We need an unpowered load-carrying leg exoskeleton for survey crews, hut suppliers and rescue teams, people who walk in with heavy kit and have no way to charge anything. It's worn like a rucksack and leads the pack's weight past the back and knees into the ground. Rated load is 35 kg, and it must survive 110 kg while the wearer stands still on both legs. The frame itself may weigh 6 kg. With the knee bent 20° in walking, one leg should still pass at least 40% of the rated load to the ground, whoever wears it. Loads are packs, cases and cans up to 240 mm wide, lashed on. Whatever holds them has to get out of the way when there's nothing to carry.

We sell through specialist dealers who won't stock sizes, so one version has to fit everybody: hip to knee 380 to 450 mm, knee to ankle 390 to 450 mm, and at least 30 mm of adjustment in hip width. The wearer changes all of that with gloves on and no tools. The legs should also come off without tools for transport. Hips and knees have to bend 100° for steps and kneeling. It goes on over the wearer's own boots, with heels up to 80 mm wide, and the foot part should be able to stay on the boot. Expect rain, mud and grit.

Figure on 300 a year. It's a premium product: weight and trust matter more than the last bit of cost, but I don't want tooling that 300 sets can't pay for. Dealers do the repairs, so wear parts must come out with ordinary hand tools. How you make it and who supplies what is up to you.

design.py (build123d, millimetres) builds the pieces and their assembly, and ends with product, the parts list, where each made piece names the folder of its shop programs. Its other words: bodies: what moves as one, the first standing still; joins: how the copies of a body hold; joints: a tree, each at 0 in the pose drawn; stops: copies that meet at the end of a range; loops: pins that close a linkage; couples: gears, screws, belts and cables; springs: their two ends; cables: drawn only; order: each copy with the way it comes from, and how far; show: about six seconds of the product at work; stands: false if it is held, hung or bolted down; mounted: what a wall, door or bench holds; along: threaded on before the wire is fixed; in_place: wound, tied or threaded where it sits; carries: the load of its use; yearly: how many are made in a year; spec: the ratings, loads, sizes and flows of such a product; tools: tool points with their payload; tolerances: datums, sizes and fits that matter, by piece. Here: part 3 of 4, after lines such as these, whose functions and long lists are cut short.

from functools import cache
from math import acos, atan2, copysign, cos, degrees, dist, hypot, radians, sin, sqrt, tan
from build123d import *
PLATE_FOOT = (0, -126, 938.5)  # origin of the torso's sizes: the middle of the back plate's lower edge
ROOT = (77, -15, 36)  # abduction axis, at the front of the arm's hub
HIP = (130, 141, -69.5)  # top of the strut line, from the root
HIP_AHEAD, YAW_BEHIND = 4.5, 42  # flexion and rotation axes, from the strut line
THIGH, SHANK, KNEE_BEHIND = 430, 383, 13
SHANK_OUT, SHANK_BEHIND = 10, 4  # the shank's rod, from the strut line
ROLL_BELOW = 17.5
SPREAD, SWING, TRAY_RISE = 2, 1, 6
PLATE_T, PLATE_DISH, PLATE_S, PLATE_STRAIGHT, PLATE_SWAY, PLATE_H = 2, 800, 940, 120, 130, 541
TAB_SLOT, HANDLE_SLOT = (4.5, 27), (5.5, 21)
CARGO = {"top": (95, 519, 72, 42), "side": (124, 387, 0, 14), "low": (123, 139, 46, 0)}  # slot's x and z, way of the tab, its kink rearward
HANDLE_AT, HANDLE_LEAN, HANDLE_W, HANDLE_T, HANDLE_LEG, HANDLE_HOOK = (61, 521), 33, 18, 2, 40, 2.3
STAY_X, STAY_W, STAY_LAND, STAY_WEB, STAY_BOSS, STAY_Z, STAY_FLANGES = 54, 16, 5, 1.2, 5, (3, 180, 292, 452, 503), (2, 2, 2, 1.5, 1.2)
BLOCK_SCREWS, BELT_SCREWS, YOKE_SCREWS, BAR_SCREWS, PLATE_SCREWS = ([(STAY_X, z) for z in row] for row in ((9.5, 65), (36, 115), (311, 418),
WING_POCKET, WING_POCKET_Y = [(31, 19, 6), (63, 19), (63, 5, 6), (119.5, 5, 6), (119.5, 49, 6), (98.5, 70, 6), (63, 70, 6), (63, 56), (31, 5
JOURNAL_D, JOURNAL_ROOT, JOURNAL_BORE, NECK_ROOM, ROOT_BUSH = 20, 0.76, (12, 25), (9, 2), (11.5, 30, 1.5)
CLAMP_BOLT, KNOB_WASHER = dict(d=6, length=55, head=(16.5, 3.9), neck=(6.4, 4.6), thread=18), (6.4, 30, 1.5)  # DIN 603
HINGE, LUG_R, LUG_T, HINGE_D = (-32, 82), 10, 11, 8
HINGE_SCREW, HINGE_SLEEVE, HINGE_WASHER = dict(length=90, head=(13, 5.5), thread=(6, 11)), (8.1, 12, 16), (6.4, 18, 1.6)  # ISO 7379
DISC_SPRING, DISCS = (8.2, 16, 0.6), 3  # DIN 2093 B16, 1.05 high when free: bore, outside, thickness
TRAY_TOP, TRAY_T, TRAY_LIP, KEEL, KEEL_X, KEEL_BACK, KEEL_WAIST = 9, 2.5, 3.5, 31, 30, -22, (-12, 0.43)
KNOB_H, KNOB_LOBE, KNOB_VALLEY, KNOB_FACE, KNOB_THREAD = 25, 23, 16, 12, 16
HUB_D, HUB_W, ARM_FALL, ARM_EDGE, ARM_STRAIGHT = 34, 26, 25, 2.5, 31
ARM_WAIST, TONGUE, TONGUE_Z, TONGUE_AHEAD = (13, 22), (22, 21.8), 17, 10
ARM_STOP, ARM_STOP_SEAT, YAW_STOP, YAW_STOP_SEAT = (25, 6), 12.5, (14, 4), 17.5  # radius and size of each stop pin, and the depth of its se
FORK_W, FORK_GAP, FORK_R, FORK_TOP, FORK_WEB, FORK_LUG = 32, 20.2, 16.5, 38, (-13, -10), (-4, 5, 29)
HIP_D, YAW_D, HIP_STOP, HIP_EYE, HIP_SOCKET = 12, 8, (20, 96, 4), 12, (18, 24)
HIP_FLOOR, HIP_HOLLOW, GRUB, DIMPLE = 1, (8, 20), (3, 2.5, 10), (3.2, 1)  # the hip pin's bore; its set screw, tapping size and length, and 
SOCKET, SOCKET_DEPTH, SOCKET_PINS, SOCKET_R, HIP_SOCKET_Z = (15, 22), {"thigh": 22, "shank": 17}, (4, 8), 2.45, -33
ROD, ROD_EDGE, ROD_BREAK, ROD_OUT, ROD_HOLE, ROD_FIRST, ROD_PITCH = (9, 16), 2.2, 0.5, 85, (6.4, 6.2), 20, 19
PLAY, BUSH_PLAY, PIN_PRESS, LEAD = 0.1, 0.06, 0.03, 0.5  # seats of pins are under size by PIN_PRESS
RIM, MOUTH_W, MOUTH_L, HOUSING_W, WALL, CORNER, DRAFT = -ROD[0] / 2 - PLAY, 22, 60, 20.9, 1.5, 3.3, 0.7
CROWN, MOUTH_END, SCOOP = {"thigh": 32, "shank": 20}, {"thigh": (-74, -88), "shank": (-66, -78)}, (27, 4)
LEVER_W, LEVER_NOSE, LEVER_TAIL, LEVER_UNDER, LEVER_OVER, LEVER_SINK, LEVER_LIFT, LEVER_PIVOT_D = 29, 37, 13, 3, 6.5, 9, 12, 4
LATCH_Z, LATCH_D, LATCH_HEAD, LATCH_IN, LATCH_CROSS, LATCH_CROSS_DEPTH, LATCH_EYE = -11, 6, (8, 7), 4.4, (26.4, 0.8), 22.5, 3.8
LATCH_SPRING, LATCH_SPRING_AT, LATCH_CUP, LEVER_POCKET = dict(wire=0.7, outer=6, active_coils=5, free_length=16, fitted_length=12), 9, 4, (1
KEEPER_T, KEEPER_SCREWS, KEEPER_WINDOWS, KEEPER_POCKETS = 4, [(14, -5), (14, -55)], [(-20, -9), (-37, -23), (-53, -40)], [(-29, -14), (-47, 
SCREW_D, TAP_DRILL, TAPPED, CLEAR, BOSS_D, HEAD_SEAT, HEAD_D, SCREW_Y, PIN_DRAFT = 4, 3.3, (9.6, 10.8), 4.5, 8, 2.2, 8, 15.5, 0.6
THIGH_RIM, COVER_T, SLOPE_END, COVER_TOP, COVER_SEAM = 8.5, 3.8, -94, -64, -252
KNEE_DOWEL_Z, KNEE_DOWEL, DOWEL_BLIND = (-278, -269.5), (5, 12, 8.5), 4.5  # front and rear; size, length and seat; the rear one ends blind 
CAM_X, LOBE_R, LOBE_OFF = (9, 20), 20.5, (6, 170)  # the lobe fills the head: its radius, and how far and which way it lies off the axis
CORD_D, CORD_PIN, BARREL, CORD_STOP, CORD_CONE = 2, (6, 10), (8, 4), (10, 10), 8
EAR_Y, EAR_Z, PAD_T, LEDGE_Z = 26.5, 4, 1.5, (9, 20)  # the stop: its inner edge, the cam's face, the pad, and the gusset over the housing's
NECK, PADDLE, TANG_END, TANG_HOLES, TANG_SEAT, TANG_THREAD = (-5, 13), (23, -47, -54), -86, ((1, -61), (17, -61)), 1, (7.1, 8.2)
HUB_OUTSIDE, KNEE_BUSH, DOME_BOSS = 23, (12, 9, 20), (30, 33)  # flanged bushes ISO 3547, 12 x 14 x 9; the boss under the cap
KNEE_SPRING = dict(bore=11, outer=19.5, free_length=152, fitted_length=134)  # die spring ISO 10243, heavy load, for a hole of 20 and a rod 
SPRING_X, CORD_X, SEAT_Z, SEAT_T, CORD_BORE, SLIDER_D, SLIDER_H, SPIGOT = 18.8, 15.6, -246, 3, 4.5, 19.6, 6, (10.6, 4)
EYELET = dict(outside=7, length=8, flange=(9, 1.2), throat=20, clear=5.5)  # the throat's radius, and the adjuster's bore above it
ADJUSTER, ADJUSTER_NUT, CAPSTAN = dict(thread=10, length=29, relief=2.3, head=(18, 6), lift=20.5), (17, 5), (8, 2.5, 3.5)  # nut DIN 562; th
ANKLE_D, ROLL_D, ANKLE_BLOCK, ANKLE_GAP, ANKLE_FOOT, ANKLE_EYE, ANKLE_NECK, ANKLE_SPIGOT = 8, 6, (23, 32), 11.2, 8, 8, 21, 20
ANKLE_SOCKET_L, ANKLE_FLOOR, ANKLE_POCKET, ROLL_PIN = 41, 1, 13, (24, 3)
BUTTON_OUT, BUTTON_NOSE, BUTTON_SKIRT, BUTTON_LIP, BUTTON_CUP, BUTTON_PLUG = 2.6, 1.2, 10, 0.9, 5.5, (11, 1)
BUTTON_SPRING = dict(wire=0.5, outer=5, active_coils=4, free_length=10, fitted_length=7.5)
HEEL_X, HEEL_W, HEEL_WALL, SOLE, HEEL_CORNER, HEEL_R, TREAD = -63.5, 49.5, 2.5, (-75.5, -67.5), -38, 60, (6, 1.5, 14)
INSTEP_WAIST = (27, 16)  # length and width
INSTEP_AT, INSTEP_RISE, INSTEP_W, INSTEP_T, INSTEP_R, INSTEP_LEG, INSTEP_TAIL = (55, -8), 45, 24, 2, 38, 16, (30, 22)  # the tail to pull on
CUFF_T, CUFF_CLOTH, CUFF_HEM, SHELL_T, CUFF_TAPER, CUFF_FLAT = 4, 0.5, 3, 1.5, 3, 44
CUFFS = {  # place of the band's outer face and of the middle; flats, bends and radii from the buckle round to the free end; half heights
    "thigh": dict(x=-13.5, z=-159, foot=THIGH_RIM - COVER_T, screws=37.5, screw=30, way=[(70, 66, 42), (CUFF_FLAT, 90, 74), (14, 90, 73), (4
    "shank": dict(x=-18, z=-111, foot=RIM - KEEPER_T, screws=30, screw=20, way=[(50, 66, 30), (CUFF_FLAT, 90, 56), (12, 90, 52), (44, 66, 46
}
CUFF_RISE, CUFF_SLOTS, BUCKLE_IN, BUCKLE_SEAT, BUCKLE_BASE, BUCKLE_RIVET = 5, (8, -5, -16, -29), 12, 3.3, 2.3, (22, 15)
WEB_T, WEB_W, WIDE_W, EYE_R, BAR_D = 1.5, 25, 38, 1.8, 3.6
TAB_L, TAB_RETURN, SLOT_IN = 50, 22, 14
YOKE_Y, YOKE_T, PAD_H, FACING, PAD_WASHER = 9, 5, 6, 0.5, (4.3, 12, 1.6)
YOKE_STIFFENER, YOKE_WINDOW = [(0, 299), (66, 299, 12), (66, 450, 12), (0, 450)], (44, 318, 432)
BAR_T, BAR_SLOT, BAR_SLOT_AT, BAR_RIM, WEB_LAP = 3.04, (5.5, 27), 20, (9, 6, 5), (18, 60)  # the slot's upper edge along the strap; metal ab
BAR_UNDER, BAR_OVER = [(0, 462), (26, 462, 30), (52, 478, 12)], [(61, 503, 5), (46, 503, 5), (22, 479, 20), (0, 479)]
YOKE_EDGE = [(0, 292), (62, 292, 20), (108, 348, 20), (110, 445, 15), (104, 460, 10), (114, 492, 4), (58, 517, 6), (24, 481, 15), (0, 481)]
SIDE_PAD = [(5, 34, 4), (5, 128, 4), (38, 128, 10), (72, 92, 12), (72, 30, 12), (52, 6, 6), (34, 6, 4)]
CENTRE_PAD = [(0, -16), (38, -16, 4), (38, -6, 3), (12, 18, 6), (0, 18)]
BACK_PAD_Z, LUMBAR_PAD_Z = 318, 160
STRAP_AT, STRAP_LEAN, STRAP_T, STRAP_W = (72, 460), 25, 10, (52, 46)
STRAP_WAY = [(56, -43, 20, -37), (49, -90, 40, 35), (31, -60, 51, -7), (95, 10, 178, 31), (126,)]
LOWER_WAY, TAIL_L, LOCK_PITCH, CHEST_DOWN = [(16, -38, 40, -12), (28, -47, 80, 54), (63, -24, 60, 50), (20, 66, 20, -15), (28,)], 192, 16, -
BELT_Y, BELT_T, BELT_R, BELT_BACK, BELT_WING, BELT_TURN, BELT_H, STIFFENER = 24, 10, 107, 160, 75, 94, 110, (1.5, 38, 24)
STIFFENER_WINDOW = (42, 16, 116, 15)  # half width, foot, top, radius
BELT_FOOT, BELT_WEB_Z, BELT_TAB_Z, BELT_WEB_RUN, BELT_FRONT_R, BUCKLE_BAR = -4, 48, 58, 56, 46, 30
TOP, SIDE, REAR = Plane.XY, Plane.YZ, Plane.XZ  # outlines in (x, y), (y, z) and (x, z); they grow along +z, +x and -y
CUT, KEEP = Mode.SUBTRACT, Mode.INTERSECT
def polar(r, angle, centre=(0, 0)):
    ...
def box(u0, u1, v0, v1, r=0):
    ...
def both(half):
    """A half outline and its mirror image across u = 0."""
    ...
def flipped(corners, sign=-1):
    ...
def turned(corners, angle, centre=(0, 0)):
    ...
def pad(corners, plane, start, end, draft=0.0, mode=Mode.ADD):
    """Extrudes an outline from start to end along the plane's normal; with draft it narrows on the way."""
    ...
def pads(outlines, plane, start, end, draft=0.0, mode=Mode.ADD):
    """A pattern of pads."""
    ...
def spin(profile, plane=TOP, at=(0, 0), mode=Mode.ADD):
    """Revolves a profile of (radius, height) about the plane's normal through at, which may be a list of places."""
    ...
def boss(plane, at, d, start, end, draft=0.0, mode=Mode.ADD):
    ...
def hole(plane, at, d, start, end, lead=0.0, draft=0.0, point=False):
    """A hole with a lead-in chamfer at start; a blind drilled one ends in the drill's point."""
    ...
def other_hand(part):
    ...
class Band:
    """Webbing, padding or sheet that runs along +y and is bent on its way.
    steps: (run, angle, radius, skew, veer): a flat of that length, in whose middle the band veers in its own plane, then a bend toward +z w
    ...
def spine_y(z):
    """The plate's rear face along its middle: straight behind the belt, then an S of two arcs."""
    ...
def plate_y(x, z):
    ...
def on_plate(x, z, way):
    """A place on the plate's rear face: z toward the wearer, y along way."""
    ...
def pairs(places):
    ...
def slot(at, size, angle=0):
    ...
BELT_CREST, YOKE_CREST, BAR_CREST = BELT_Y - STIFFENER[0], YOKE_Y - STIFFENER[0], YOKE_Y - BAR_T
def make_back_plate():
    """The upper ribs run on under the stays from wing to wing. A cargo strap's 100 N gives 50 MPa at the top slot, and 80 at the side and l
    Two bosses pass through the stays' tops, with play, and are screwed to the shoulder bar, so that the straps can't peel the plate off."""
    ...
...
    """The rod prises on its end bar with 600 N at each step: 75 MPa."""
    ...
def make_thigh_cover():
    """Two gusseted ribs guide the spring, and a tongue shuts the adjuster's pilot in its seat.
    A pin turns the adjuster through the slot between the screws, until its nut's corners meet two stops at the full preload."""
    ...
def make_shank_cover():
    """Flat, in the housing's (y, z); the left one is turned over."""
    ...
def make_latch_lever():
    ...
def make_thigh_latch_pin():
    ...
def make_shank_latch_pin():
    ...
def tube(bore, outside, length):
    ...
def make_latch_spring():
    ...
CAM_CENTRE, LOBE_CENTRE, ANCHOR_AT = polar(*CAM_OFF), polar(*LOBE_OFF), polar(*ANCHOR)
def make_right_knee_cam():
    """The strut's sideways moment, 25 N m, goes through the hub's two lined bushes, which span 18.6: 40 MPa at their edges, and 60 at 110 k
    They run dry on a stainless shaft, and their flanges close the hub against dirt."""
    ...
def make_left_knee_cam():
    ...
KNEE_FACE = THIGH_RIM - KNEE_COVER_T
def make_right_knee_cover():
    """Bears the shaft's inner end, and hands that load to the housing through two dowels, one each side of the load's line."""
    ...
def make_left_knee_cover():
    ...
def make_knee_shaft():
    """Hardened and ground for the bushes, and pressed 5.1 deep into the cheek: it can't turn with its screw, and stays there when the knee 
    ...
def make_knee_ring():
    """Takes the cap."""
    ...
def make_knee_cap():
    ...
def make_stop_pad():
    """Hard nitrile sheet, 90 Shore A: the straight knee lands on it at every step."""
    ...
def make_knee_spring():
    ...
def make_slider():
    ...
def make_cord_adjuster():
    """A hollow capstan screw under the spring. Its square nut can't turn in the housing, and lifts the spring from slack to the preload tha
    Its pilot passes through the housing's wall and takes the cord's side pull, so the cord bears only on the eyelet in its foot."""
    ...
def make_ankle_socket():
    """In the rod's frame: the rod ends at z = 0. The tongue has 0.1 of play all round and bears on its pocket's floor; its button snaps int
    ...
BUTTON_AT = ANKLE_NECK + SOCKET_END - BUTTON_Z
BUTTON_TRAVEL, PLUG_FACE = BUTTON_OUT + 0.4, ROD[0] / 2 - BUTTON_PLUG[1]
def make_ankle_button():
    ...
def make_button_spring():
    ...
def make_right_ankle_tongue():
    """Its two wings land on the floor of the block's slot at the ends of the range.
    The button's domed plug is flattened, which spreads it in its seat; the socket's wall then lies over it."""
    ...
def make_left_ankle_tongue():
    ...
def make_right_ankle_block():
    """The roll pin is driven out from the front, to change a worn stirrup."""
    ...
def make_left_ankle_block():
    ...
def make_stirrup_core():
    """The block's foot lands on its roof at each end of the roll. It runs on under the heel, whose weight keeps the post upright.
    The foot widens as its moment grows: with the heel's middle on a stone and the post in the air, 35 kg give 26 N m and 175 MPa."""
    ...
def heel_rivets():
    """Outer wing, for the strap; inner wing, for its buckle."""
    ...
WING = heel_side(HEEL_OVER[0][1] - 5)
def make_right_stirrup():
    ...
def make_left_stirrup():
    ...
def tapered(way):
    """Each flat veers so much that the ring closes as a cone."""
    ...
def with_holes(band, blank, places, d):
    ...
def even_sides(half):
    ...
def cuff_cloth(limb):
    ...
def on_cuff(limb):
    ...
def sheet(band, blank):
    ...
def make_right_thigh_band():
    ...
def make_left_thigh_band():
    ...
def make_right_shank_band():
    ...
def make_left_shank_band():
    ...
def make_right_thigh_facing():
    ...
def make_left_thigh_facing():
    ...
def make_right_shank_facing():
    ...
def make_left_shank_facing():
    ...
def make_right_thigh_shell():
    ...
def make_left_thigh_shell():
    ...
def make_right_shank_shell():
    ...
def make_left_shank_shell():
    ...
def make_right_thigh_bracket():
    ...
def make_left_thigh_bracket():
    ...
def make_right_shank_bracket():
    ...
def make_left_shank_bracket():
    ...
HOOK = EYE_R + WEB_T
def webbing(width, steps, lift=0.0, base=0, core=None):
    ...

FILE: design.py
def strap_place(limb):
    """The strap starts where the band's last bend does."""
    run, *_, veer = tapered(CUFFS[limb]["way"])[3]
    return cuff_cloth(limb).on(3) * Rot(0, 0, veer / 2) * Pos(0, run / 2 - 2)


@cache
def cuff_strap(limb):
    """Hook tape, sewn to the buckle's catch. Where it is laid on the facing sets the girth, within 30 either way."""
    way, band = tapered(CUFFS[limb]["way"]), cuff_cloth(limb)
    gap = band.on(4).inverse() * band.on(0) * Pos(0, 0, -SHELL_T - BUCKLE_SEAT - EYE_R)
    start, normal, ahead = gap.position, Plane(gap).z_dir, Plane(gap).y_dir
    close, fold = degrees(acos(normal.Z)), degrees(atan2(normal.X, -normal.Y))
    corner = start.dot(normal) / normal.Y
    setback, far = 6 * tan(radians(close / 2)), (start - Vector(0, corner)).dot(ahead) + BUCKLE_IN - way[0][0] / 2
    return webbing(WIDE_W, [(4, *way[3][1:3]), (way[4][0] / 2 + corner - setback, close, 6, fold), (far - setback, 180, EYE_R), (7,)], -WEB_T)


def buckle_place(limb):
    """The strap's eye, on the first flat of the cuff."""
    eye = Plane(cuff_cloth(limb).on(0).inverse() * strap_place(limb) * cuff_strap(limb)[0].eye(2))
    return Pos(eye.origin.X, eye.origin.Y) * Rot(0, 0, degrees(atan2(eye.x_dir.Y, eye.x_dir.X)))


@cache
def make_right_thigh_strap():
    return sheet(*cuff_strap("thigh"))


@cache
def make_left_thigh_strap():
    return other_hand(make_right_thigh_strap())


@cache
def make_right_shank_strap():
    return sheet(*cuff_strap("shank"))


@cache
def make_left_shank_strap():
    return other_hand(make_right_shank_strap())


@cache
def instep_strap():
    top = 2 * (WING + INSTEP_T - INSTEP_R)
    band = Band(INSTEP_T, [(INSTEP_LEG + 9, 90, INSTEP_R), (top + 1.5, 90, INSTEP_R), (INSTEP_LEG + 10, -INSTEP_TAIL[1], 6), INSTEP_TAIL[:1]])
    m, (long, narrow) = band.middle(1), (v / 2 for v in INSTEP_WAIST)
    blank = band.blank(even_sides([(0, INSTEP_W / 2, 6), (m - long, INSTEP_W / 2, 1), (m - long + 2, narrow, 2), (m + long - 2, narrow, 2), (m + long, INSTEP_W / 2, 1), (band.length, INSTEP_W / 2, 6)]))
    return band, with_holes(band, blank, [(9 - band.middle(0), 0)], 4)


@cache
def make_instep_strap():
    return sheet(*instep_strap())


@cache
def cargo_tab(kink):
    middle = [(21, -kink, 6), (TAB_L - 21 - 6 * radians(kink), 180, HOOK)] if kink else [(TAB_L, 180, HOOK)]
    return webbing(WEB_W, [(TAB_RETURN - 4, 180, HOOK), *middle, (TAB_RETURN,)], base=1)


@cache
def make_top_cargo_tab():
    return sheet(*cargo_tab(CARGO["top"][3]))


@cache
def make_side_cargo_tab():
    return sheet(*cargo_tab(CARGO["side"][3]))


@cache
def make_low_cargo_tab():
    return sheet(*cargo_tab(CARGO["low"][3]))


@cache
def handle():
    veer, hook = 90 - HANDLE_LEAN, HANDLE_HOOK + HANDLE_T
    top = HANDLE_AT[0] - (HANDLE_LEG + HANDLE_SLOT[0] / 2 + 1.2) * sin(radians(HANDLE_LEAN))
    band = Band(HANDLE_T, [(9, 180, hook), (HANDLE_LEG - top,), (2 * top, 0, 0, 0, veer), (0,), (2 * top, 0, 0, 0, veer), (HANDLE_LEG - top, 180, hook), (9,)], base=3)
    return band, band.strip(HANDLE_W, 12)


@cache
def make_handle():
    return sheet(*handle())


def along_strap(corners):
    """From (across, along) the shoulder strap's root to the torso's (x, z)."""
    return turned(corners, -STRAP_LEAN, STRAP_AT)


@cache
def make_shoulder_bar():
    """Screwed across the stays' tops."""
    (wide, long), (above, below, beside) = BAR_SLOT, BAR_RIM
    ear = along_strap([(long / 2 + beside, BAR_SLOT_AT - wide - below, 5), (long / 2 + beside, BAR_SLOT_AT + above, 5), (-long / 2 - 1, BAR_SLOT_AT + above, 3)])
    eye = along_strap(box(-long / 2, long / 2, BAR_SLOT_AT - wide, BAR_SLOT_AT, 1.5))
    with BuildPart() as p:
        pad(both([*BAR_UNDER, *ear, *BAR_OVER]), TOP, 0, BAR_T)
        pads([eye, flipped(eye)], TOP, 0, BAR_T, mode=CUT)
        hole(TOP, pairs(BAR_SCREWS + PLATE_SCREWS), CLEAR, 0, BAR_T)
    return p.part


@cache
def make_yoke():
    """Notched for the shoulder straps' webbing."""
    notch = along_strap(box(-BAR_SLOT[1] / 2, BAR_SLOT[1] / 2, BAR_SLOT_AT - BAR_SLOT[0], 80, 2))
    with BuildPart() as p:
        pad(both(YOKE_EDGE), TOP, 0, YOKE_T)
        pads([notch, flipped(notch)], TOP, 0, YOKE_T, mode=CUT)
        hole(TOP, pairs(YOKE_SCREWS), PAD_WASHER[1] + 1, 0, YOKE_T)
        hole(TOP, pairs(BAR_SCREWS + PLATE_SCREWS), HEAD_D, 0, YOKE_T)
    return p.part


@cache
def make_yoke_stiffener():
    """Backs the foam between the stays, where the screws clamp it."""
    with BuildPart() as p:
        pad(both(YOKE_STIFFENER), TOP, 0, STIFFENER[0])
        pad(box(-YOKE_WINDOW[0], YOKE_WINDOW[0], *YOKE_WINDOW[1:], 15), TOP, 0, STIFFENER[0], mode=CUT)
        hole(TOP, pairs(YOKE_SCREWS), CLEAR, 0, STIFFENER[0])
    return p.part


@cache
def make_side_pad():
    with BuildPart() as p:
        pad(SIDE_PAD, TOP, 0, PAD_H)
        for x, y, length in ((20, 76, 76), (37, 68, 84), (54, 60, 64)):
            pad(slot((x, y), (6, length)), TOP, 0, PAD_H, mode=CUT)
    return p.part


@cache
def make_centre_pad():
    with BuildPart() as p:
        pad(both(CENTRE_PAD), TOP, 0, PAD_H)
        for x, y, length in ((-16, -3, 12), (0, 0, 18), (16, -3, 12)):
            pad(slot((x, y), (6, length)), TOP, 0, PAD_H, mode=CUT)
    return p.part


@cache
def shoulder_strap(thick=STRAP_T - FACING, lift=0):
    band, (wide, narrow) = Band(thick, STRAP_WAY, lift, core=STRAP_T / 2), STRAP_W
    m = band.middle
    return band, band.blank(even_sides([(0, wide / 2, 5), (m(0), wide / 2), (m(1), wide / 2), (m(2), wide / 2), (m(3), narrow / 2), (band.length - 30, narrow / 2, 30), (band.length, narrow / 2 - 7, 8)]))


def shoulder_facing():
    return shoulder_strap(FACING, STRAP_T - FACING)


@cache
def make_right_shoulder_facing():
    return sheet(*shoulder_facing())


@cache
def make_left_shoulder_facing():
    return other_hand(make_right_shoulder_facing())


@cache
def make_right_shoulder_strap():
    return sheet(*shoulder_strap())


@cache
def make_left_shoulder_strap():
    return other_hand(make_right_shoulder_strap())


@cache
def shoulder_webbing():
    """Carries the strap's pull in one length: bar-tacked in a loop round the shoulder bar's rim, then over the padding to the ladder lock."""
    (lap, slope), rim, r = WEB_LAP, BAR_RIM[0], WEB_T
    rise, run = (2 * r + WEB_T) * (1 - cos(radians(slope))), (2 * r + WEB_T) * sin(radians(slope))
    over, under = [(drop - WEB_T - rise) / sin(radians(slope)) for drop in (YOKE_T + BAR_T - 0.2, YOKE_T)]
    away, toward = (-slope, r - STRAP_T), (slope, r + STRAP_T + WEB_T)
    loop = [(lap, *away), (over, *toward), (rim, 180, BAR_T / 2 + STRAP_T + WEB_T), (rim, *away), (under, *toward),
            (STRAP_WAY[0][0] - BAR_SLOT_AT - rim - run - under * cos(radians(slope)), *STRAP_WAY[0][1:])]
    return webbing(WEB_W, [*loop, *STRAP_WAY[1:4], (STRAP_WAY[4][0] + 1, -28, 2), (3, 180, STRAP_T + HOOK), (4,)], STRAP_T, len(loop), STRAP_T / 2)


@cache
def lifter_tab():
    return webbing(WEB_W, [(44, 180, HOOK), (14,)])


@cache
def make_lifter_tab():
    return sheet(*lifter_tab())


@cache
def make_right_shoulder_webbing():
    return sheet(*shoulder_webbing())


@cache
def make_left_shoulder_webbing():
    return other_hand(make_right_shoulder_webbing())


@cache
def lower_webbing():
    """From its loose tail, through the ladder lock and back to the belt's stiffener."""
    return webbing(WEB_W, [(TAIL_L, 180, HOOK), *LOWER_WAY])


@cache
def make_right_lower_webbing():
    return sheet(*lower_webbing())


@cache
def make_left_lower_webbing():
    return other_hand(make_right_lower_webbing())


ON_STRAP = Pos(STRAP_AT[0], YOKE_Y + YOKE_T + STRAP_T, STRAP_AT[1]) * Rot(90, 0, 0) * Rot(0, 0, -STRAP_LEAN) * Pos(0, STRAP_WAY[0][0] / 2)


@cache
def on_chest():
    """Where the chest strap leaves the shoulder strap: y toward the middle, z forward."""
    at = Plane(ON_STRAP * shoulder_strap()[0].on(4, CHEST_DOWN, -WEB_W / 2 - 2.5) * Pos(0, 0, STRAP_T))
    normal = Vector(0, at.z_dir.Y, at.z_dir.Z)
    return Location(Plane(at.origin, Vector(-1, 0, 0).cross(normal), normal))


@cache
def chest_strap():
    return webbing(WEB_W, [(on_chest().position.X - BUCKLE_BAR, 180, HOOK), (34,)])


@cache
def make_chest_strap():
    return sheet(*chest_strap())


def belt_holes(band, blank, d):
    """For the belt's own screws, and over the heads of the waist block's."""
    return with_holes(band, with_holes(band, blank, pairs(BELT_SCREWS), d), pairs(BLOCK_SCREWS), 10.5)


@cache
def belt(thick=BELT_T - FACING, lift=FACING, holes=PAD_WASHER[1] + 1):
    """x is up; it runs from the left wing's end round the back to the right one."""
    band = Band(thick, [(BELT_WING, BELT_TURN, BELT_R), (BELT_BACK, BELT_TURN, BELT_R), (BELT_WING,)], lift, 1)
    m, end = band.middle(1), band.length / 2
    half = [(end, 0, 24), (end, BELT_H - 6, 34), (150, BELT_H + 2, 40), (100, 150, 30), (62, 188, 20)]
    blank = band.blank([(m, BELT_FOOT, 900), *((m + s, v, r) for s, v, r in half), *((m - s, v, r) for s, v, r in half[::-1])])
    return band, belt_holes(band, blank, holes)


def belt_facing():
    return belt(FACING, 0, CLEAR)


@cache
def make_hip_belt():
    return sheet(*belt())


@cache
def make_belt_facing():
    return sheet(*belt_facing())


@cache
def stiffener():
    thick, turn, wing = STIFFENER
    band = Band(thick, [(wing, turn, BELT_R), (BELT_BACK, turn, BELT_R), (wing,)], -thick, 1)
    m, end = band.middle(1), band.length / 2
    half = [(end, 14, 3), (end, 126, 3), (end - wing - 14, 146, 5), (105, 132, 20)]
    slots = [box(m + s * (end - SLOT_IN) - 2, m + s * (end - SLOT_IN) + 2, z - 14, z + 14, 1.5) for s in (-1, 1) for z in (BELT_TAB_Z, BELT_TAB_Z + 40)]
    slots.append(box(m - STIFFENER_WINDOW[0], m + STIFFENER_WINDOW[0], *STIFFENER_WINDOW[1:]))
    blank = band.blank([(m + end - wing, 1.5, 10), *((m + s, v, r) for s, v, r in half), *((m - s, v, r) for s, v, r in half[::-1]), (m - end + wing, 1.5, 10)], *slots)
    return band, belt_holes(band, blank, CLEAR)


@cache
def make_belt_stiffener():
    return sheet(*stiffener())


@cache
def belt_tab():
    """From its slot in the stiffener's wing, over the wing's edge and down onto the belt."""
    thick, turn, wing = STIFFENER
    far = hypot(BELT_R + thick, wing)
    over = degrees(atan2(wing, BELT_R + thick) + acos(BELT_R / far))
    setback = 3 * tan(radians(over / 2))
    return webbing(WEB_W, [(SLOT_IN - setback + 0.6, over, 3), (sqrt(far**2 - BELT_R**2) - setback, BELT_TURN - turn - over, BELT_R), (16,)], -WEB_T, 2)


@cache
def make_belt_tab():
    return sheet(*belt_tab())


ON_BELT = Location(Plane((0, BELT_Y, 0), (0, 0, 1), (0, 1, 0)))


@cache
def on_belt_webbing():
    return ON_BELT * belt_facing()[0].on(2, BELT_WING / 2, BELT_WEB_Z)


@cache
def belt_webbing():
    turn = [(BELT_WEB_RUN, 180 - BELT_TURN, BELT_FRONT_R)]
    corner = (on_belt_webbing() * Band(WEB_T, [*turn, (0,)], -WEB_T).on(1)).position.X
    return webbing(WIDE_W, [*turn, (corner - BUCKLE_BAR, 180, EYE_R), (40,)], -WEB_T)


@cache
def make_belt_webbing():
    return sheet(*belt_webbing())


# ---------------------------------------------------------------- bought parts
def turned_part(profile):
    with BuildPart() as p:
        spin(profile)
    return p.part


def socket_screw(profile, key, top, depth):
    with BuildPart() as p:
        spin(profile)
        pad([polar(key / sqrt(3), 60 * k) for k in range(6)], TOP, top, top - depth, mode=CUT)
    return p.part


@cache
def make_button_screw(d, length):
    head = [[v * d for v in corner] for corner in ((0.5, 0), (0.95, 0), (0.95, 0.08), (0.76, 0.38, 0.6), (0.38, 0.55), (0, 0.55))]
    return socket_screw([(0, -length), (0.38 * d, -length), (d / 2, 0.12 * d - length), *head], (d + 1) / 2, 0.55 * d, 0.4 * d)


@cache
def make_cap_screw(length):
    return socket_screw([(0, -length), (1.55, -length), (2, 0.48 - length), (2, 0), (3.5, 0), (3.5, 3.6), (3.15, 4), (0, 4)], 3, 4, 2.2)


@cache
def make_set_screw(d, length):
    return socket_screw([(0, -length), (0.38 * d, -length), (d / 2, 0.12 * d - length), (d / 2, 0), (0, 0)], d / 2, 0, 0.7 * d)


@cache
def make_hinge_screw():
    length, (head, high), (d, more), r = *HINGE_SCREW.values(), HINGE_D / 2 - 0.01
    return socket_screw([(0, -length - more), (d / 2 - 0.6, -length - more), (d / 2, 0.6 - length - more), (d / 2, -length), (r, -length), (r, 0), (head / 2, 0), (head / 2, high), (0, high)], 4, high, 3.3)


@cache
def make_clamp_bolt():
    d, length, (head, high), (neck, long), _ = CLAMP_BOLT.values()
    with BuildPart() as p:
        spin([(0, -length), (d / 2 - 0.6, -length), (d / 2, 0.6 - length), (d / 2, 0), (head / 2, 0), (head / 2, 0.7), (head / 4, high, 9), (0, high)])
        pad(box(-neck / 2, neck / 2, -neck / 2, neck / 2, 1.7), TOP, 0, -long)
    return p.part


@cache
def make_knob():
    lobes = [c for a in (-90, 30, 150) for c in turned([(KNOB_LOBE, -7.5, 5), (KNOB_LOBE, 7.5, 5), (*polar(KNOB_VALLEY, 60), 12)], a)]
    with BuildPart() as p:
        pad(lobes, TOP, 0, KNOB_H + 1, 2)
        spin([(0, 0), (30, 0), (30, KNOB_H - 15), (KNOB_FACE, KNOB_H), (0, KNOB_H)], mode=KEEP)
        hole(TOP, (0, 0), CLAMP_BOLT["d"], 0, KNOB_THREAD)
    return p.part


@cache
def make_countersunk_screw(length):
    return socket_screw([(0, -length), (1.6, -length), (2, 0.4 - length), (2, -2.48), (4.48, 0), (0, 0)], 2.5, 0, 1.8)


@cache
def make_dowel(d, length):
    return turned_part([(0, 0), (0.4 * d, 0), (d / 2, 0.1 * d), (d / 2, length - 0.1 * d), (0.4 * d, length), (0, length)])


@cache
def make_spring_pin(d, length):
    return turned_part([(0.3 * d, 0), (0.42 * d, 0), (d / 2, 0.5), (d / 2, length - 0.5), (0.42 * d, length), (0.3 * d, length)])


@cache
def make_bush(d, length, flange, wall=1):
    """Flanged dry bush; the flange's back lies on z = 0."""
    bore, outside, lead = (d + BUSH_PLAY) / 2, d / 2 + wall, 0.6 * wall
    return turned_part([(bore, wall - lead), (bore + lead, wall), (flange / 2 - lead, wall), (flange / 2, wall - lead), (flange / 2, 0), (outside, 0), (outside, wall + 0.3 - length), (outside - 0.2, wall - length), (bore, wall - length)])


SLEEVE_X = KEEL_X - (TRAY_TOP - HINGE_SLEEVE[1] / 2) * tan(radians(DRAFT))
HINGE_END = LUGS[0][0] + HINGE_SCREW["length"]
DISC_H = (HINGE_END - SLEEVE_X - HINGE_SLEEVE[2]) / DISCS


@cache
def make_disc_spring():
    bore, outside, thick = DISC_SPRING
    return turned_part([(bore / 2, DISC_H / 2), (bore / 2, DISC_H / 2 - thick), (outside / 2, -DISC_H / 2), (outside / 2, thick - DISC_H / 2)])


@cache
def make_eyelet():
    """Polished alumina, bell-mouthed at both ends: the cord leaves it at up to 10 deg, and meets no edge."""
    outside, length, (flange, thick), throat, _ = EYELET.values()
    mouth = CORD_BORE / 2 + throat - sqrt(throat**2 - (length / 2) ** 2)
    with BuildPart() as p:
        with BuildSketch(REAR):
            with BuildLine():
                Polyline((mouth, 0), (flange / 2, 0), (flange / 2, thick), (outside / 2, thick), (outside / 2, length), (mouth, length))
                ThreePointArc((mouth, length), (CORD_BORE / 2, length / 2), (mouth, 0))
            make_face()
        revolve(axis=Axis.Z)
    return p.part


@cache
def make_cord_stop():
    """A conical socket: both falls are stripped and splayed in it, and the pull wedges their resin plug tight."""
    r, length = CORD_STOP[0] / 2, CORD_STOP[1]
    return turned_part([(CORD_D, 0), (r, 0), (r, length), (CORD_CONE / 2, length)])


@cache
def make_disc(d, thick):
    return turned_part(box(0, d / 2, 0, thick))


@cache
def make_rivet(grip):
    return turned_part([(0, -grip - 2.4), (2.2, -grip - 2, 2), (3.5, -grip), (2, -grip), (2, 0), (3.5, 0), (2.2, 2, 2), (0, 2.4)])


@cache
def make_lock_nut():
    with BuildPart() as p:
        pad([polar(10 / sqrt(3), 60 * k) for k in range(6)], TOP, 0, 5.2)
        spin([(0, 5.2), (4.7, 5.2), (4, 7), (0, 7)])
        hole(TOP, (0, 0), 6, 0, 7)
    return p.part


@cache
def make_square_nut():
    half, high = ADJUSTER_NUT[0] / 2, ADJUSTER_NUT[1]
    with BuildPart() as p:
        pad(box(-half, half, -half, half, 0.8), TOP, 0, high)
        hole(TOP, (0, 0), ADJUSTER["thread"], 0, high)
    return p.part


def bars(width, places):
    for y, z in places:
        boss(SIDE, (y, z), BAR_D, -width / 2 - 2, width / 2 + 2)


def rails(width, y0, y1, z0=-2.5, z1=2.5):
    for s in (-1, 1):
        pad(box(y0, y1, z0, z1, 2), SIDE, s * (width / 2 + 1), s * (width / 2 + 3.5))


def buckle_body(width, y0, y1):
    """The socket of a side-release buckle, with its two finger notches."""
    half, waist = width / 2 + 3.5, y0 + 0.45 * (y1 - y0)
    pad([(y0, -3, 1.5), (y0 + 8, -5, 8), (y1, -5, 1), (y1, 5, 1), (y0 + 8, 5, 8), (y0, 3, 1.5)], SIDE, -half, half)
    for s in (-1, 1):
        hole(TOP, (s * (half + 3.5), waist), 17, -6, 6)


@cache
def make_cargo_buckle():
    with BuildPart() as p:
        rails(WEB_W, -3, 8)
        bars(WEB_W, [(0, 0)])
        buckle_body(WEB_W, 5, 40)
        pad(box(-WEB_W / 2 - 1.8, WEB_W / 2 + 1.8, -3.3, 3.3, 1), REAR, -41, -10, mode=CUT)
    return p.part


BUCKLE_MOUTH = 14


@cache
def make_buckle_socket(width):
    with BuildPart() as p:
        rails(width, -BUCKLE_BAR - 3, 8 - BUCKLE_BAR)
        bars(width, [(-BUCKLE_BAR, 0)])
        buckle_body(width, 5 - BUCKLE_BAR, BUCKLE_MOUTH)
        pad(box(-width / 2 - 1, width / 2 + 1, -3.3, 3.3, 1), REAR, -BUCKLE_MOUTH, BUCKLE_BAR - 14, mode=CUT)
    return p.part


@cache
def make_buckle_plug(width):
    """The barbs of its two prongs stand in the socket's finger notches."""
    half = width / 2
    prong = [(half - 4, BUCKLE_MOUTH + 1), (half - 4, -13, 1), (half - 1, -13, 1), (half + 2.5, -4, 1), (half + 2.5, -1.7), (half - 0.5, -1.7), (half - 0.5, BUCKLE_MOUTH + 1)]
    with BuildPart() as p:
        rails(width, BUCKLE_BAR - 8, BUCKLE_BAR + 3)
        bars(width, [(BUCKLE_BAR, 0)])
        pad(box(BUCKLE_MOUTH, BUCKLE_BAR - 5, -4, 4, 2), SIDE, -half - 3.5, half + 3.5)
        pads([prong, flipped(prong), box(-2, 2, -10, BUCKLE_MOUTH + 1, 1)], TOP, -2.8, 2.8)
    return p.part


@cache
def make_ladder_lock():
    with BuildPart() as p:
        rails(WEB_W, -3, LOCK_PITCH + 12, -3.5, 3.5)
        bars(WEB_W, [(0, 0), (LOCK_PITCH, 0), (LOCK_PITCH + 9, 0)])
    return p.part


@cache
def make_slide(width):
    """A three-bar slide; the webbing lies between z = 0 and its thickness."""
    with BuildPart() as p:
        rails(width, -13, 13, -BAR_D - 0.3, WEB_T + BAR_D + 0.3)
        bars(width, [(-10, WEB_T + BAR_D / 2), (0, -BAR_D / 2), (10, WEB_T + BAR_D / 2)])
    return p.part


BUCKLE_STUD, BUCKLE_JOINT = (0, 29), BUCKLE_SEAT - BUCKLE_BASE


@cache
def make_cuff_buckle():
    """The base of the magnetic buckle, riveted to the shell; its stud takes the strap's pull."""
    with BuildPart() as p:
        pad([(-29, 10, 4), (29, 10, 4), (32, 52, 6), (-32, 52, 6)], TOP, BUCKLE_SEAT, BUCKLE_JOINT, 8)
        boss(TOP, BUCKLE_STUD, 18, BUCKLE_JOINT, -4)
        hole(TOP, pairs([BUCKLE_RIVET]), 4, -3, BUCKLE_SEAT)
    return p.part

@cache
def make_cuff_catch():
    """The half that lifts off by its grip: the strap's bar at the origin, the plate toward +y."""
    with BuildPart() as p:
        pad([(-28, 7.5, 4), (28, 7.5, 4), (29, 50, 6), (-29, 50, 6)], TOP, BUCKLE_JOINT, BUCKLE_SEAT - 5.5, 8)
        rails(WIDE_W, -3, 9.5)
        bars(WIDE_W, [(0, 0)])
        spin([(0, 0), (13, 0), (13, -7, 2), (0, -7.5)], TOP, BUCKLE_STUD)
        pad(box(-16, 16, 43, 48, 1.5), TOP, 0, -6, 8)
        hole(TOP, BUCKLE_STUD, 18.3, BUCKLE_JOINT, -4.2)
        hole(TOP, pairs([BUCKLE_RIVET]), 7.6, -3, BUCKLE_SEAT)
    return p.part


@cache
def make_instep_buckle():
    """Cam buckle: its foot is riveted at the origin, and the strap slides through it along y."""
    with BuildPart() as p:
        pad([(-7, -7, 6), (7, -7, 6), (15, 14), (15, 38, 2), (-15, 38, 2), (-15, 14)], TOP, 0, 1.5)
        for s in (-1, 1):
            pad([(14, 0), (37, 0), (37, 8, 3), (14, 5, 2)], SIDE, s * (INSTEP_W / 2 + 0.4), s * 15.5)
        pad([(16, 1.5 + INSTEP_T), (36, 1.5 + INSTEP_T), (38, 8, 1.5), (16, 5.5, 1)], SIDE, -14, 14)
        hole(TOP, (0, 0), 4, 0, 2)
    return p.part


# ---------------------------------------------------------------- places, on the right side
OUT, BACK, DOWN = Location(SIDE), Location(REAR), Rot(180, 0, 0)  # turn a part's z outward, rearward, down
IN, AHEAD = OUT * DOWN, BACK * DOWN
TORSO = Pos(*PLATE_FOOT)
TRAY = TORSO * Pos(0, *HINGE) * Rot(-TRAY_RISE, 0, 0)
CARRIAGE = TORSO * Pos(ROOT[0], 0, ROOT[2])
KNOB = CARRIAGE * Pos(0, JOURNAL_END - KNOB_WASHER[2]) * BACK
ARM = TORSO * Pos(*ROOT) * Rot(0, -SPREAD, 0)
FORK = ARM * Pos(*HIP)
LEG = FORK * Pos(0, HIP_AHEAD) * Rot(-SWING, 0, 0) * Pos(0, -HIP_AHEAD)
KNEE_AXIS = LEG * Pos(0, -KNEE_BEHIND, -THIGH)
ANKLE = LEG * Pos(SHANK_OUT, -SHANK_BEHIND, -THIGH - SHANK)
FOOT = ANKLE * Pos(0, 0, -ROLL_BELOW)
LIMBS = ("thigh", "shank")
MOUTH = {"thigh": LEG * Pos(0, 0, MOUTH_Z), "shank": LEG * Pos(SHANK_OUT, -SHANK_BEHIND, -THIGH - SHANK_MOUTH) * DOWN}
ROD_END = {k: MOUTH[k] * Pos(0, 0, ROD_OUT + SOCKET_DEPTH[k]) for k in LIMBS}
LEVER = {k: MOUTH[k] * Pos(lever_pivot(CROWN[k])[0], 0, LEVER_Z) * OUT for k in LIMBS}
LATCH = {k: MOUTH[k] * Pos(ROD[0] / 2 - LATCH_IN, 0, LATCH_Z) * OUT for k in LIMBS}
LATCH_COIL = {k: LEVER[k] * Pos(0, -LATCH_SPRING_AT, -LEVER_UNDER - LATCH_CUP) for k in LIMBS}
CUFF_FRAME = {"thigh": MOUTH["thigh"], "shank": MOUTH["shank"] * Pos(0, 0, CUFFS["shank"]["z"]) * DOWN * Pos(0, 0, -CUFFS["shank"]["z"])}
CUFF = {k: CUFF_FRAME[k] * on_cuff(k) for k in LIMBS}
BRACKET = {k: CUFF_FRAME[k] * Pos(CUFFS[k]["x"] + SHELL_T, 0, CUFFS[k]["z"]) for k in LIMBS}
CUFF_STRAP_AT = {k: CUFF[k] * strap_place(k) for k in LIMBS}
CUFF_BUCKLE = {k: CUFF[k] * cuff_cloth(k).on(0) * buckle_place(k) * Pos(0, 0, -SHELL_T - BUCKLE_SEAT) for k in LIMBS}
SEAT = MOUTH["thigh"] * Pos(SPRING_X, 0, SEAT_Z)
SPRING_NUT = SEAT * Pos(0, 0, ADJUSTER["head"][1] + ADJUSTER["lift"])
SPRING_FOOT = SPRING_NUT * Pos(0, 0, ADJUSTER_NUT[1])
SLIDER = SPRING_FOOT * Pos(0, 0, KNEE_SPRING["fitted_length"])
SHANK_COVER = MOUTH["shank"] * Pos(RIM - KEEPER_T, 0, 0) * OUT
BUTTON = ANKLE * Pos(0, 0, BUTTON_AT) * OUT
BUTTON_COIL = BUTTON * Pos(0, 0, PLUG_FACE - BUTTON_SPRING["fitted_length"])
INSTEP = FOOT * Pos(HEEL_X + WING + INSTEP_T, *INSTEP_AT) * Rot(INSTEP_RISE, 0, 0) * Rot(0, -90, 0) * Pos(0, instep_strap()[0].middle(0) - 9)
INSTEP_BUCKLE = FOOT * Pos(HEEL_X - WING, *heel_rivets()[1]) * Rot(INSTEP_RISE, 0, 0) * Rot(0, -90, 0)
TAB = {k: TORSO * on_plate(x, z, way) * Pos(0, TAB_SLOT[0] / 2 + 1 + (21 if kink else TAB_L) / 2, PLATE_T / 2 - HOOK) for k, (x, z, way, kink) in CARGO.items()}
CARGO_BUCKLES = [TAB[k] * cargo_tab(kink)[0].eye(2 if kink else 1) for k, (*_, kink) in CARGO.items()]
HANDLE = TORSO * Pos(0, plate_y(*HANDLE_AT), HANDLE_AT[1]) * Rot(-degrees(atan2(spine_y(HANDLE_AT[1] + 1) - spine_y(HANDLE_AT[1]), 1)), 0, 0)
HANDLE *= Pos(0, PLATE_T / 2 - HANDLE_HOOK - HANDLE_T, (HANDLE_LEG + HANDLE_SLOT[0] / 2 + 1.2) * cos(radians(HANDLE_LEAN))) * Location(Plane((0, 0, 0), (0, 0, 1), (0, 1, 0)))
YOKE = TORSO * Pos(0, YOKE_Y + YOKE_T) * BACK
STRAP = TORSO * ON_STRAP
SHOULDER_WEB = STRAP * shoulder_strap()[0].on(1)
LOCK = SHOULDER_WEB * shoulder_webbing()[0].eye(10)
LIFTER = SHOULDER_WEB * shoulder_webbing()[0].on(6, -2) * Pos(0, 0, WEB_T)
LOWER_WEB = LOCK * Pos(0, LOCK_PITCH) * DOWN * lower_webbing()[0].eye(0).inverse()
CHEST = TORSO * on_chest() * Pos(0, chest_strap()[0].middle(0))
BELT = TORSO * ON_BELT
BELT_WEB = TORSO * on_belt_webbing()
PADS = [TORSO * Pos(0, YOKE_Y + YOKE_T + PAD_H, BACK_PAD_Z) * BACK, TORSO * Pos(0, BELT_Y + BELT_T, LUMBAR_PAD_Z) * AHEAD]


def left(at):
    """The mirror image of a place, for a piece that is symmetric across its own x, or handed."""
    p, turn = at.position, at.orientation
    return Location((-p.X, p.Y, p.Z), (turn.X, -turn.Y, -turn.Z))


def sides(*places, about=0):
    """All on the left, then all on the right; about=180 for a piece that is symmetric across its own y."""
    return [left(at) * Rot(0, 0, about) for at in places] + list(places)


def from_inside(frame, x, places):
    return [frame * Pos(x, y, z) * IN for y, z in places]


def bushes(at, width):
    return [at * Pos(0, 0, width / 2), at * DOWN * Pos(0, 0, width / 2)]


def midway(at):
    return Pos(-at.position.X, 0, 0) * at


CHEST_BUCKLE, BELT_BUCKLE = midway(CHEST * chest_strap()[0].eye(0)), midway(BELT_WEB * belt_webbing()[0].eye(1))
BLOCK_BOLTS = [TORSO * Pos(x, BELT_CREST, z) * AHEAD for x, z in pairs(BLOCK_SCREWS)]
YOKE_BOLTS = [TORSO * Pos(x, YOKE_Y + PAD_WASHER[2], z) * AHEAD for x, z in pairs(YOKE_SCREWS)]
BAR_BOLTS, PLATE_BOLTS = ([TORSO * Pos(x, YOKE_Y, z) * AHEAD for x, z in pairs(row)] for row in (BAR_SCREWS, PLATE_SCREWS))
BELT_BOLTS = [TORSO * Pos(x, BELT_Y + FACING + PAD_WASHER[2], z) * AHEAD for x, z in pairs(BELT_SCREWS)]
DISC_STACK = [TRAY * Pos(HINGE_END - (DISCS - k - 0.5) * DISC_H, 0, 0) * (IN, OUT)[k % 2] for k in range(DISCS)]

if __name__ == "__main__":
    assembly = Compound(children=[
        TORSO * make_back_plate(),  # Back plate-1
        TORSO * make_spine_trim(),  # Spine trim-1
        *[at * make_stay() for at in sides(TORSO * Pos(STAY_X, 0, 0))],  # Stay
        TORSO * make_waist_block(),  # Waist block-1
        *[at * make_button_screw(5, 30) for at in BLOCK_BOLTS],  # Block screw
        TRAY * make_tray(),  # Tray-1
        TRAY * Pos(LUGS[0][0], 0, 0) * IN * make_hinge_screw(),  # Tray pin-1
        TRAY * Pos(SLEEVE_X, 0, 0) * OUT * tube(*HINGE_SLEEVE),  # Tray sleeve-1
        *[at * make_disc_spring() for at in DISC_STACK],  # Tray spring
        TRAY * Pos(HINGE_END, 0, 0) * OUT * tube(*HINGE_WASHER),  # Tray washer-1
        TRAY * Pos(HINGE_END + HINGE_WASHER[2], 0, 0) * OUT * make_lock_nut(),  # Tray nut-1
        left(CARRIAGE) * make_left_carriage(),  # Left carriage-1
        CARRIAGE * make_right_carriage(),  # Right carriage-1
        *[at * make_clamp_bolt() for at in sides(CARRIAGE * Pos(0, WING_POCKET_Y) * AHEAD)],  # Clamp bolt
        *[at * tube(*KNOB_WASHER) for at in sides(CARRIAGE * Pos(0, JOURNAL_END) * BACK)],  # Knob washer
        *[at * make_knob() for at in sides(KNOB)],  # Knob
        left(ARM) * make_left_hip_arm(),  # Left hip arm-1
        ARM * make_right_hip_arm(),  # Right hip arm-1
        *[at * make_bush(JOURNAL_D, *ROOT_BUSH) for at in sides(*bushes(ARM * Pos(0, -HUB_W / 2) * BACK, HUB_W))],  # Root bush
        *[at * make_dowel(ARM_STOP[1], 20) for at in sides(ARM * BACK * Pos(*ARM_STOP_AT, ARM_STOP_SEAT - 20.5))],  # Arm stop pin
        *[at * make_bush(YAW_D, 9.5, 15) for at in sides(*bushes(ARM * Pos(HIP[0], YAW_Y, ARM_Z), TONGUE[1]))],  # Yaw bush
        *[at * make_dowel(YAW_STOP[1], 24) for at in sides(ARM * Pos(*YAW_PIN_AT, ARM_Z - TONGUE[1] / 2 + YAW_STOP_SEAT - 24.5))],  # Yaw stop pin
        left(FORK) * make_left_hip_fork(),  # Left hip fork-1
        FORK * make_right_hip_fork(),  # Right hip fork-1
        *[at * make_dowel(YAW_D, 40) for at in sides(FORK * Pos(0, -YAW_BEHIND, FORK_LUG[0] + 1))],  # Yaw pin
        *[at * make_hip_pin() for at in sides(FORK * Pos(0.3 - FORK_W / 2, *HIP_AT) * OUT, about=180)],  # Hip pin
        *[at * make_set_screw(*GRUB[::2]) for at in sides(FORK * Pos(GRUB_X, HIP_AHEAD + GRUB_TIP + GRUB[2], 0) * AHEAD)],  # Hip set screw
        *[at * make_dowel(HIP_STOP[2], 28) for at in sides(FORK * Pos(HIP_STOP_SEAT - 28.5 - FORK_W / 2, *HIP_STOP_AT) * OUT)],  # Hip stop pin
        *[at * make_hip_socket() for at in sides(LEG)],  # Hip socket
        *[at * make_bush(HIP_D, 9, 20) for at in sides(*bushes(LEG * Pos(0, *HIP_AT) * OUT, HIP_SOCKET[0]))],  # Hip bush
        *[at * make_thigh_rod() for at in sides(ROD_END["thigh"])],  # Thigh rod
        *[at * make_shank_rod() for at in sides(ROD_END["shank"])],  # Shank rod
        *[at * make_spring_pin(3, 14) for at in sides(*(end * Pos(-7, s * SOCKET_PINS[0], -SOCKET_PINS[1]) * OUT for end in ROD_END.values() for s in (-1, 1)))],  # Socket pin
        *[at * make_spring_pin(3, 22) for at in sides(*(end * Pos(0, 11, -ROD_STOP[k]) * BACK for k, end in ROD_END.items()))],  # Rod stop pin
        left(MOUTH["thigh"]) * make_left_thigh_housing(),  # Left thigh housing-1
        MOUTH["thigh"] * make_right_thigh_housing(),  # Right thigh housing-1
        left(MOUTH["shank"]) * make_left_shank_housing(),  # Left shank housing-1
        MOUTH["shank"] * make_right_shank_housing(),  # Right shank housing-1
        *[at * make_keeper() for at in sides(*MOUTH.values(), about=180)],  # Keeper
        *[at * make_button_screw(4, 10) for at in sides(*(at for k in LIMBS for at in from_inside(MOUTH[k], RIM - KEEPER_T + HEAD_SEAT, pairs(KEEPER_SCREWS))))],  # Keeper screw
        *[at * make_thigh_cover() for at in sides(MOUTH["thigh"], about=180)],  # Thigh cover
        *[at * make_button_screw(4, 10) for at in sides(*from_inside(MOUTH["thigh"], THIGH_RIM - COVER_T + HEAD_SEAT, COVER_SCREWS), *from_inside(MOUTH["thigh"], KNEE_FACE + HEAD_SEAT, KNEE_SCREWS))],  # Cover screw
        *[at * make_shank_cover() for at in (left(SHANK_COVER) * Pos(0, 0, KEEPER_T) * Rot(0, 180, 0), SHANK_COVER)],  # Shank cover
        *[at * make_cap_screw(16) for at in sides(*from_inside(KNEE_AXIS, CAM_X[0] + TANG_SEAT, TANG_HOLES))],  # Tang screw
        *[at * make_latch_lever() for at in sides(*LEVER.values())],  # Latch lever
        *[at * Pos(LEVER_W / 2 - 22, *LATCH_CROSS) * OUT * make_spring_pin(3, 20) for at in sides(*LEVER.values())],  # Lever cross pin
        *[at * Pos(-20, 0, 0) * OUT * make_dowel(LEVER_PIVOT_D, 40) for at in sides(*LEVER.values())],  # Lever pivot
        *[at * make_thigh_latch_pin() for at in sides(LATCH["thigh"])],  # Thigh latch pin
        *[at * make_shank_latch_pin() for at in sides(LATCH["shank"])],  # Shank latch pin
        *[at * make_latch_spring() for at in sides(*LATCH_COIL.values())],  # Latch spring
        left(KNEE_AXIS) * make_left_knee_cam(),  # Left knee cam-1
        KNEE_AXIS * make_right_knee_cam(),  # Right knee cam-1
        *[at * make_bush(*KNEE_BUSH) for at in sides(*bushes(KNEE_AXIS * Pos(sum(HUB_FACES) / 2, 0, 0) * OUT, HUB_FACES[1] - HUB_FACES[0]))],  # Knee bearing
        *[at * make_dowel(*KNEE_DOWEL[:2]) for at in sides(*from_inside(MOUTH["thigh"], THIGH_RIM + KNEE_DOWEL[2] - 0.5, KNEE_DOWELS))],  # Knee dowel
        *[at * tube(CORD_PIN[0] + BUSH_PLAY, *BARREL) for at in sides(KNEE_AXIS * Pos(CORD_X - BARREL[1] / 2, *ANCHOR_AT) * OUT)],  # Cord barrel
        *[at * make_dowel(*CORD_PIN) for at in sides(KNEE_AXIS * Pos(CAM_X[1] - CORD_PIN[1], *ANCHOR_AT) * OUT)],  # Cord pin
        left(KNEE_AXIS) * make_left_knee_cover(),  # Left knee cover-1
        KNEE_AXIS * make_right_knee_cover(),  # Right knee cover-1
        *[at * make_knee_shaft() for at in sides(KNEE_AXIS * OUT)],  # Knee shaft
        *[at * make_countersunk_screw(12) for at in sides(KNEE_AXIS * Pos(KNEE_FACE, 0, 0) * IN)],  # Knee screw
        *[at * make_knee_ring() for at in sides(KNEE_AXIS * OUT)],  # Knee ring
        *[at * make_knee_cap() for at in sides(KNEE_AXIS * OUT)],  # Knee cap
        *[at * make_stop_pad() for at in sides(KNEE_AXIS * Pos(sum(CAM_X) / 2, 0, EAR_Z))],  # Stop pad
        *[at * make_knee_spring() for at in sides(SPRING_FOOT)],  # Knee spring
        *[at * make_slider() for at in sides(SLIDER)],  # Slider
        *[at * make_cord_adjuster() for at in sides(SEAT)],  # Cord adjuster
        *[at * make_eyelet() for at in sides(SEAT * Pos(0, 0, 0.1))],  # Cord eyelet
        *[at * make_square_nut() for at in sides(SPRING_NUT)],  # Adjuster nut
        *[at * make_cord_stop() for at in sides(SLIDER * Pos(0, 0, SLIDER_H))],  # Cord stop
        *[at * make_ankle_socket() for at in sides(ROD_END["shank"], about=180)],  # Ankle socket
        *[at * make_ankle_button() for at in sides(BUTTON)],  # Ankle button
        *[at * make_button_spring() for at in sides(BUTTON_COIL)],  # Button spring
        *[at * make_disc(*BUTTON_PLUG) for at in sides(BUTTON * Pos(0, 0, PLUG_FACE))],  # Button plug
        left(ANKLE) * make_left_ankle_tongue(),  # Left ankle tongue-1
        ANKLE * make_right_ankle_tongue(),  # Right ankle tongue-1
        *[at * make_bush(ANKLE_D, 4, 15) for at in sides(*bushes(ANKLE * OUT, ROD[0]))],  # Ankle bush
        left(ANKLE) * make_left_ankle_block(),  # Left ankle block-1
        ANKLE * make_right_ankle_block(),  # Right ankle block-1
        *[at * make_ankle_pin() for at in sides(ANKLE * Pos(0.3 - ANKLE_BLOCK[0] / 2, 0, 0) * OUT)],  # Ankle pin
        *[at * make_dowel(ROLL_D, ROLL_PIN[0]) for at in sides(FOOT * Pos(0, sum(ROLL_PIN) + 0.5 - ANKLE_BLOCK[1] / 2, 0) * BACK)],  # Roll pin
        *[at * make_stirrup_core() for at in sides(FOOT, about=180)],  # Stirrup core
        left(FOOT) * make_left_stirrup(),  # Left stirrup-1
        FOOT * make_right_stirrup(),  # Right stirrup-1
        *[at * make_instep_strap() for at in sides(INSTEP)],  # Instep strap
        *[at * make_instep_buckle() for at in sides(INSTEP_BUCKLE)],  # Instep buckle
        *[at * make_rivet(4.8) for at in sides(FOOT * Pos(HEEL_X + WING + INSTEP_T, *INSTEP_AT) * OUT)],  # Strap rivet
        *[at * make_rivet(4.8) for at in sides(INSTEP_BUCKLE * Pos(0, 0, 1.5))],  # Buckle rivet
        left(BRACKET["thigh"]) * make_left_thigh_bracket(),  # Left thigh bracket-1
        BRACKET["thigh"] * make_right_thigh_bracket(),  # Right thigh bracket-1
        left(BRACKET["shank"]) * make_left_shank_bracket(),  # Left shank bracket-1
        BRACKET["shank"] * make_right_shank_bracket(),  # Right shank bracket-1
        left(CUFF["thigh"]) * make_left_thigh_shell(),  # Left thigh shell-1
        CUFF["thigh"] * make_right_thigh_shell(),  # Right thigh shell-1
        left(CUFF["shank"]) * make_left_shank_shell(),  # Left shank shell-1
        CUFF["shank"] * make_right_shank_shell(),  # Right shank shell-1
        *[at * make_button_screw(4, CUFFS["thigh"]["screw"]) for at in sides(*from_inside(MOUTH["thigh"], CUFFS["thigh"]["x"], CUFF_SCREWS["thigh"]))],  # Thigh cuff screw
        *[at * make_button_screw(4, CUFFS["shank"]["screw"]) for at in sides(*from_inside(MOUTH["shank"], CUFFS["shank"]["x"], CUFF_SCREWS["shank"]))],  # Shank cuff screw
        left(CUFF["thigh"]) * make_left_thigh_band(),  # Left thigh band-1
        CUFF["thigh"] * make_right_thigh_band(),  # Right thigh band-1
        left(CUFF["shank"]) * make_left_shank_band(),  # Left shank band-1
        CUFF["shank"] * make_right_shank_band(),  # Right shank band-1
        left(CUFF["thigh"]) * make_left_thigh_facing(),  # Left thigh facing-1
        CUFF["thigh"] * make_right_thigh_facing(),  # Right thigh facing-1
        left(CUFF["shank"]) * make_left_shank_facing(),  # Left shank facing-1
        CUFF["shank"] * make_right_shank_facing(),  # Right shank facing-1

        left(CUFF_STRAP_AT["thigh"]) * make_left_thigh_strap(),  # Left thigh strap-1
        CUFF_STRAP_AT["thigh"] * make_right_thigh_strap(),  # Right thigh strap-1
        left(CUFF_STRAP_AT["shank"]) * make_left_shank_strap(),  # Left shank strap-1
        CUFF_STRAP_AT["shank"] * make_right_shank_strap(),  # Right shank strap-1
        *[at * make_cuff_buckle() for at in sides(*CUFF_BUCKLE.values())],  # Cuff buckle
        *[at * make_cuff_catch() for at in sides(*CUFF_BUCKLE.values())],  # Cuff catch
        *[at * make_rivet(BUCKLE_BASE + SHELL_T + CUFF_CLOTH) for at in sides(*(buckle * Pos(x, y, BUCKLE_SEAT + SHELL_T + CUFF_CLOTH) for buckle in CUFF_BUCKLE.values() for x, y in pairs([BUCKLE_RIVET])))],  # Cuff rivet
        *[at * make_top_cargo_tab() for at in sides(TAB["top"])],  # Top cargo tab
        *[at * make_side_cargo_tab() for at in sides(TAB["side"])],  # Side cargo tab
        *[at * make_low_cargo_tab() for at in sides(TAB["low"])],  # Low cargo tab
        *[at * make_cargo_buckle() for at in sides(*CARGO_BUCKLES)],  # Cargo buckle
        HANDLE * make_handle(),  # Handle-1
        YOKE * make_yoke(),  # Yoke-1
        YOKE * Pos(0, 0, YOKE_T) * make_yoke_stiffener(),  # Yoke stiffener-1
        YOKE * Pos(0, 0, YOKE_T) * make_shoulder_bar(),  # Shoulder bar-1
        *[at * make_button_screw(4, 12) for at in BAR_BOLTS],  # Bar screw
        *[at * make_button_screw(4, 12) for at in PLATE_BOLTS],  # Plate screw
        *[at * make_button_screw(4, 12) for at in YOKE_BOLTS],  # Yoke screw
        *[at * make_button_screw(4, 12) for at in BELT_BOLTS],  # Belt screw
        *[at * Pos(0, 0, -PAD_WASHER[2]) * tube(*PAD_WASHER) for at in YOKE_BOLTS + BELT_BOLTS],  # Pad washer
        *[at * flip * make_side_pad() for at in PADS for flip in (Location(), Pos(0, 0, PAD_H) * Rot(0, 180, 0))],  # Side pad
        *[at * make_centre_pad() for at in PADS],  # Centre pad
        left(STRAP) * make_left_shoulder_strap(),  # Left shoulder strap-1
        STRAP * make_right_shoulder_strap(),  # Right shoulder strap-1
        left(STRAP) * make_left_shoulder_facing(),  # Left shoulder facing-1
        STRAP * make_right_shoulder_facing(),  # Right shoulder facing-1
        left(SHOULDER_WEB) * make_left_shoulder_webbing(),  # Left shoulder webbing-1
        SHOULDER_WEB * make_right_shoulder_webbing(),  # Right shoulder webbing-1
        *[at * make_lifter_tab() for at in sides(LIFTER)],  # Lifter tab
        *[at * make_ladder_lock() for at in sides(LOCK, LIFTER * lifter_tab()[0].eye(0) * Rot(2, 0, 0))],  # Ladder lock
        left(LOWER_WEB) * make_left_lower_webbing(),  # Left lower webbing-1
        LOWER_WEB * make_right_lower_webbing(),  # Right lower webbing-1
        *[at * make_chest_strap() for at in sides(CHEST)],  # Chest strap
        CHEST_BUCKLE * make_buckle_socket(WEB_W),  # Chest buckle-1
        CHEST_BUCKLE * make_buckle_plug(WEB_W),  # Chest buckle plug-1
        BELT * make_hip_belt(),  # Hip belt-1
        BELT * make_belt_facing(),  # Belt facing-1
        BELT * make_belt_stiffener(),  # Belt stiffener-1
        *[at * make_belt_tab() for at in sides(BELT * belt_facing()[0].on(2, 8 - BELT_WING / 2, BELT_TAB_Z))],  # Belt tab
        *[at * make_belt_webbing() for at in sides(BELT_WEB)],  # Belt webbing
        *[at * make_slide(WIDE_W) for at in sides(BELT_WEB * Pos(0, 14.5) * Rot(0, 180, 0))],  # Belt slide
        BELT_BUCKLE * make_buckle_socket(WIDE_W),  # Belt buckle-1
        BELT_BUCKLE * make_buckle_plug(WIDE_W),  # Belt buckle plug-1
    ])


# ---------------------------------------------------------------- product
NYLON, SHELL, ANODISED, ORANGE, CLOTH, PADDING = "#3c3d40 plastic", "#2e2f31 plastic", "#4a4b4e anodised", "#e0982a anodised", "#2b2b2d plastic", "#38373e plastic"
ALLOY, FILLED, GREY = "aluminium 7075-T6", "PA6-GF30", "#3c3d40 anodised"


def made(name, material, finish, handed=False, **more):
    names = [f"{side} {name.lower()}" for side in ("Left", "Right")] if handed else [name]
    return {n: dict(folder=n.lower().replace(" ", "_"), material=material, finish=finish, **more) for n in names}


def bought(names, what, **more):
    return {name: dict(bought=what, **more) for name in names.split(", ")}


def fitting(names, what, grams):
    return bought(names, what, material="acetal (POM)", finish=SHELL, grams=grams)


def bush(name, size):
    return bought(name, f"flanged dry bush {size}, bearing polymer for 80 MPa", material=FILLED, finish="#55565a plastic")


def lined_bush(name, size):
    return bought(name, f"flanged PTFE-lined bush {size}", material="bronze", finish="bronze")


def dowel(name, size):
    return bought(name, f"hardened dowel pin ISO 8734 {size}", material="stainless steel 420", finish="stainless steel")


def spring_pin(names, size):
    return bought(names, f"spring pin ISO 8752 {size}", material="stainless spring steel 301", finish="blackened steel")
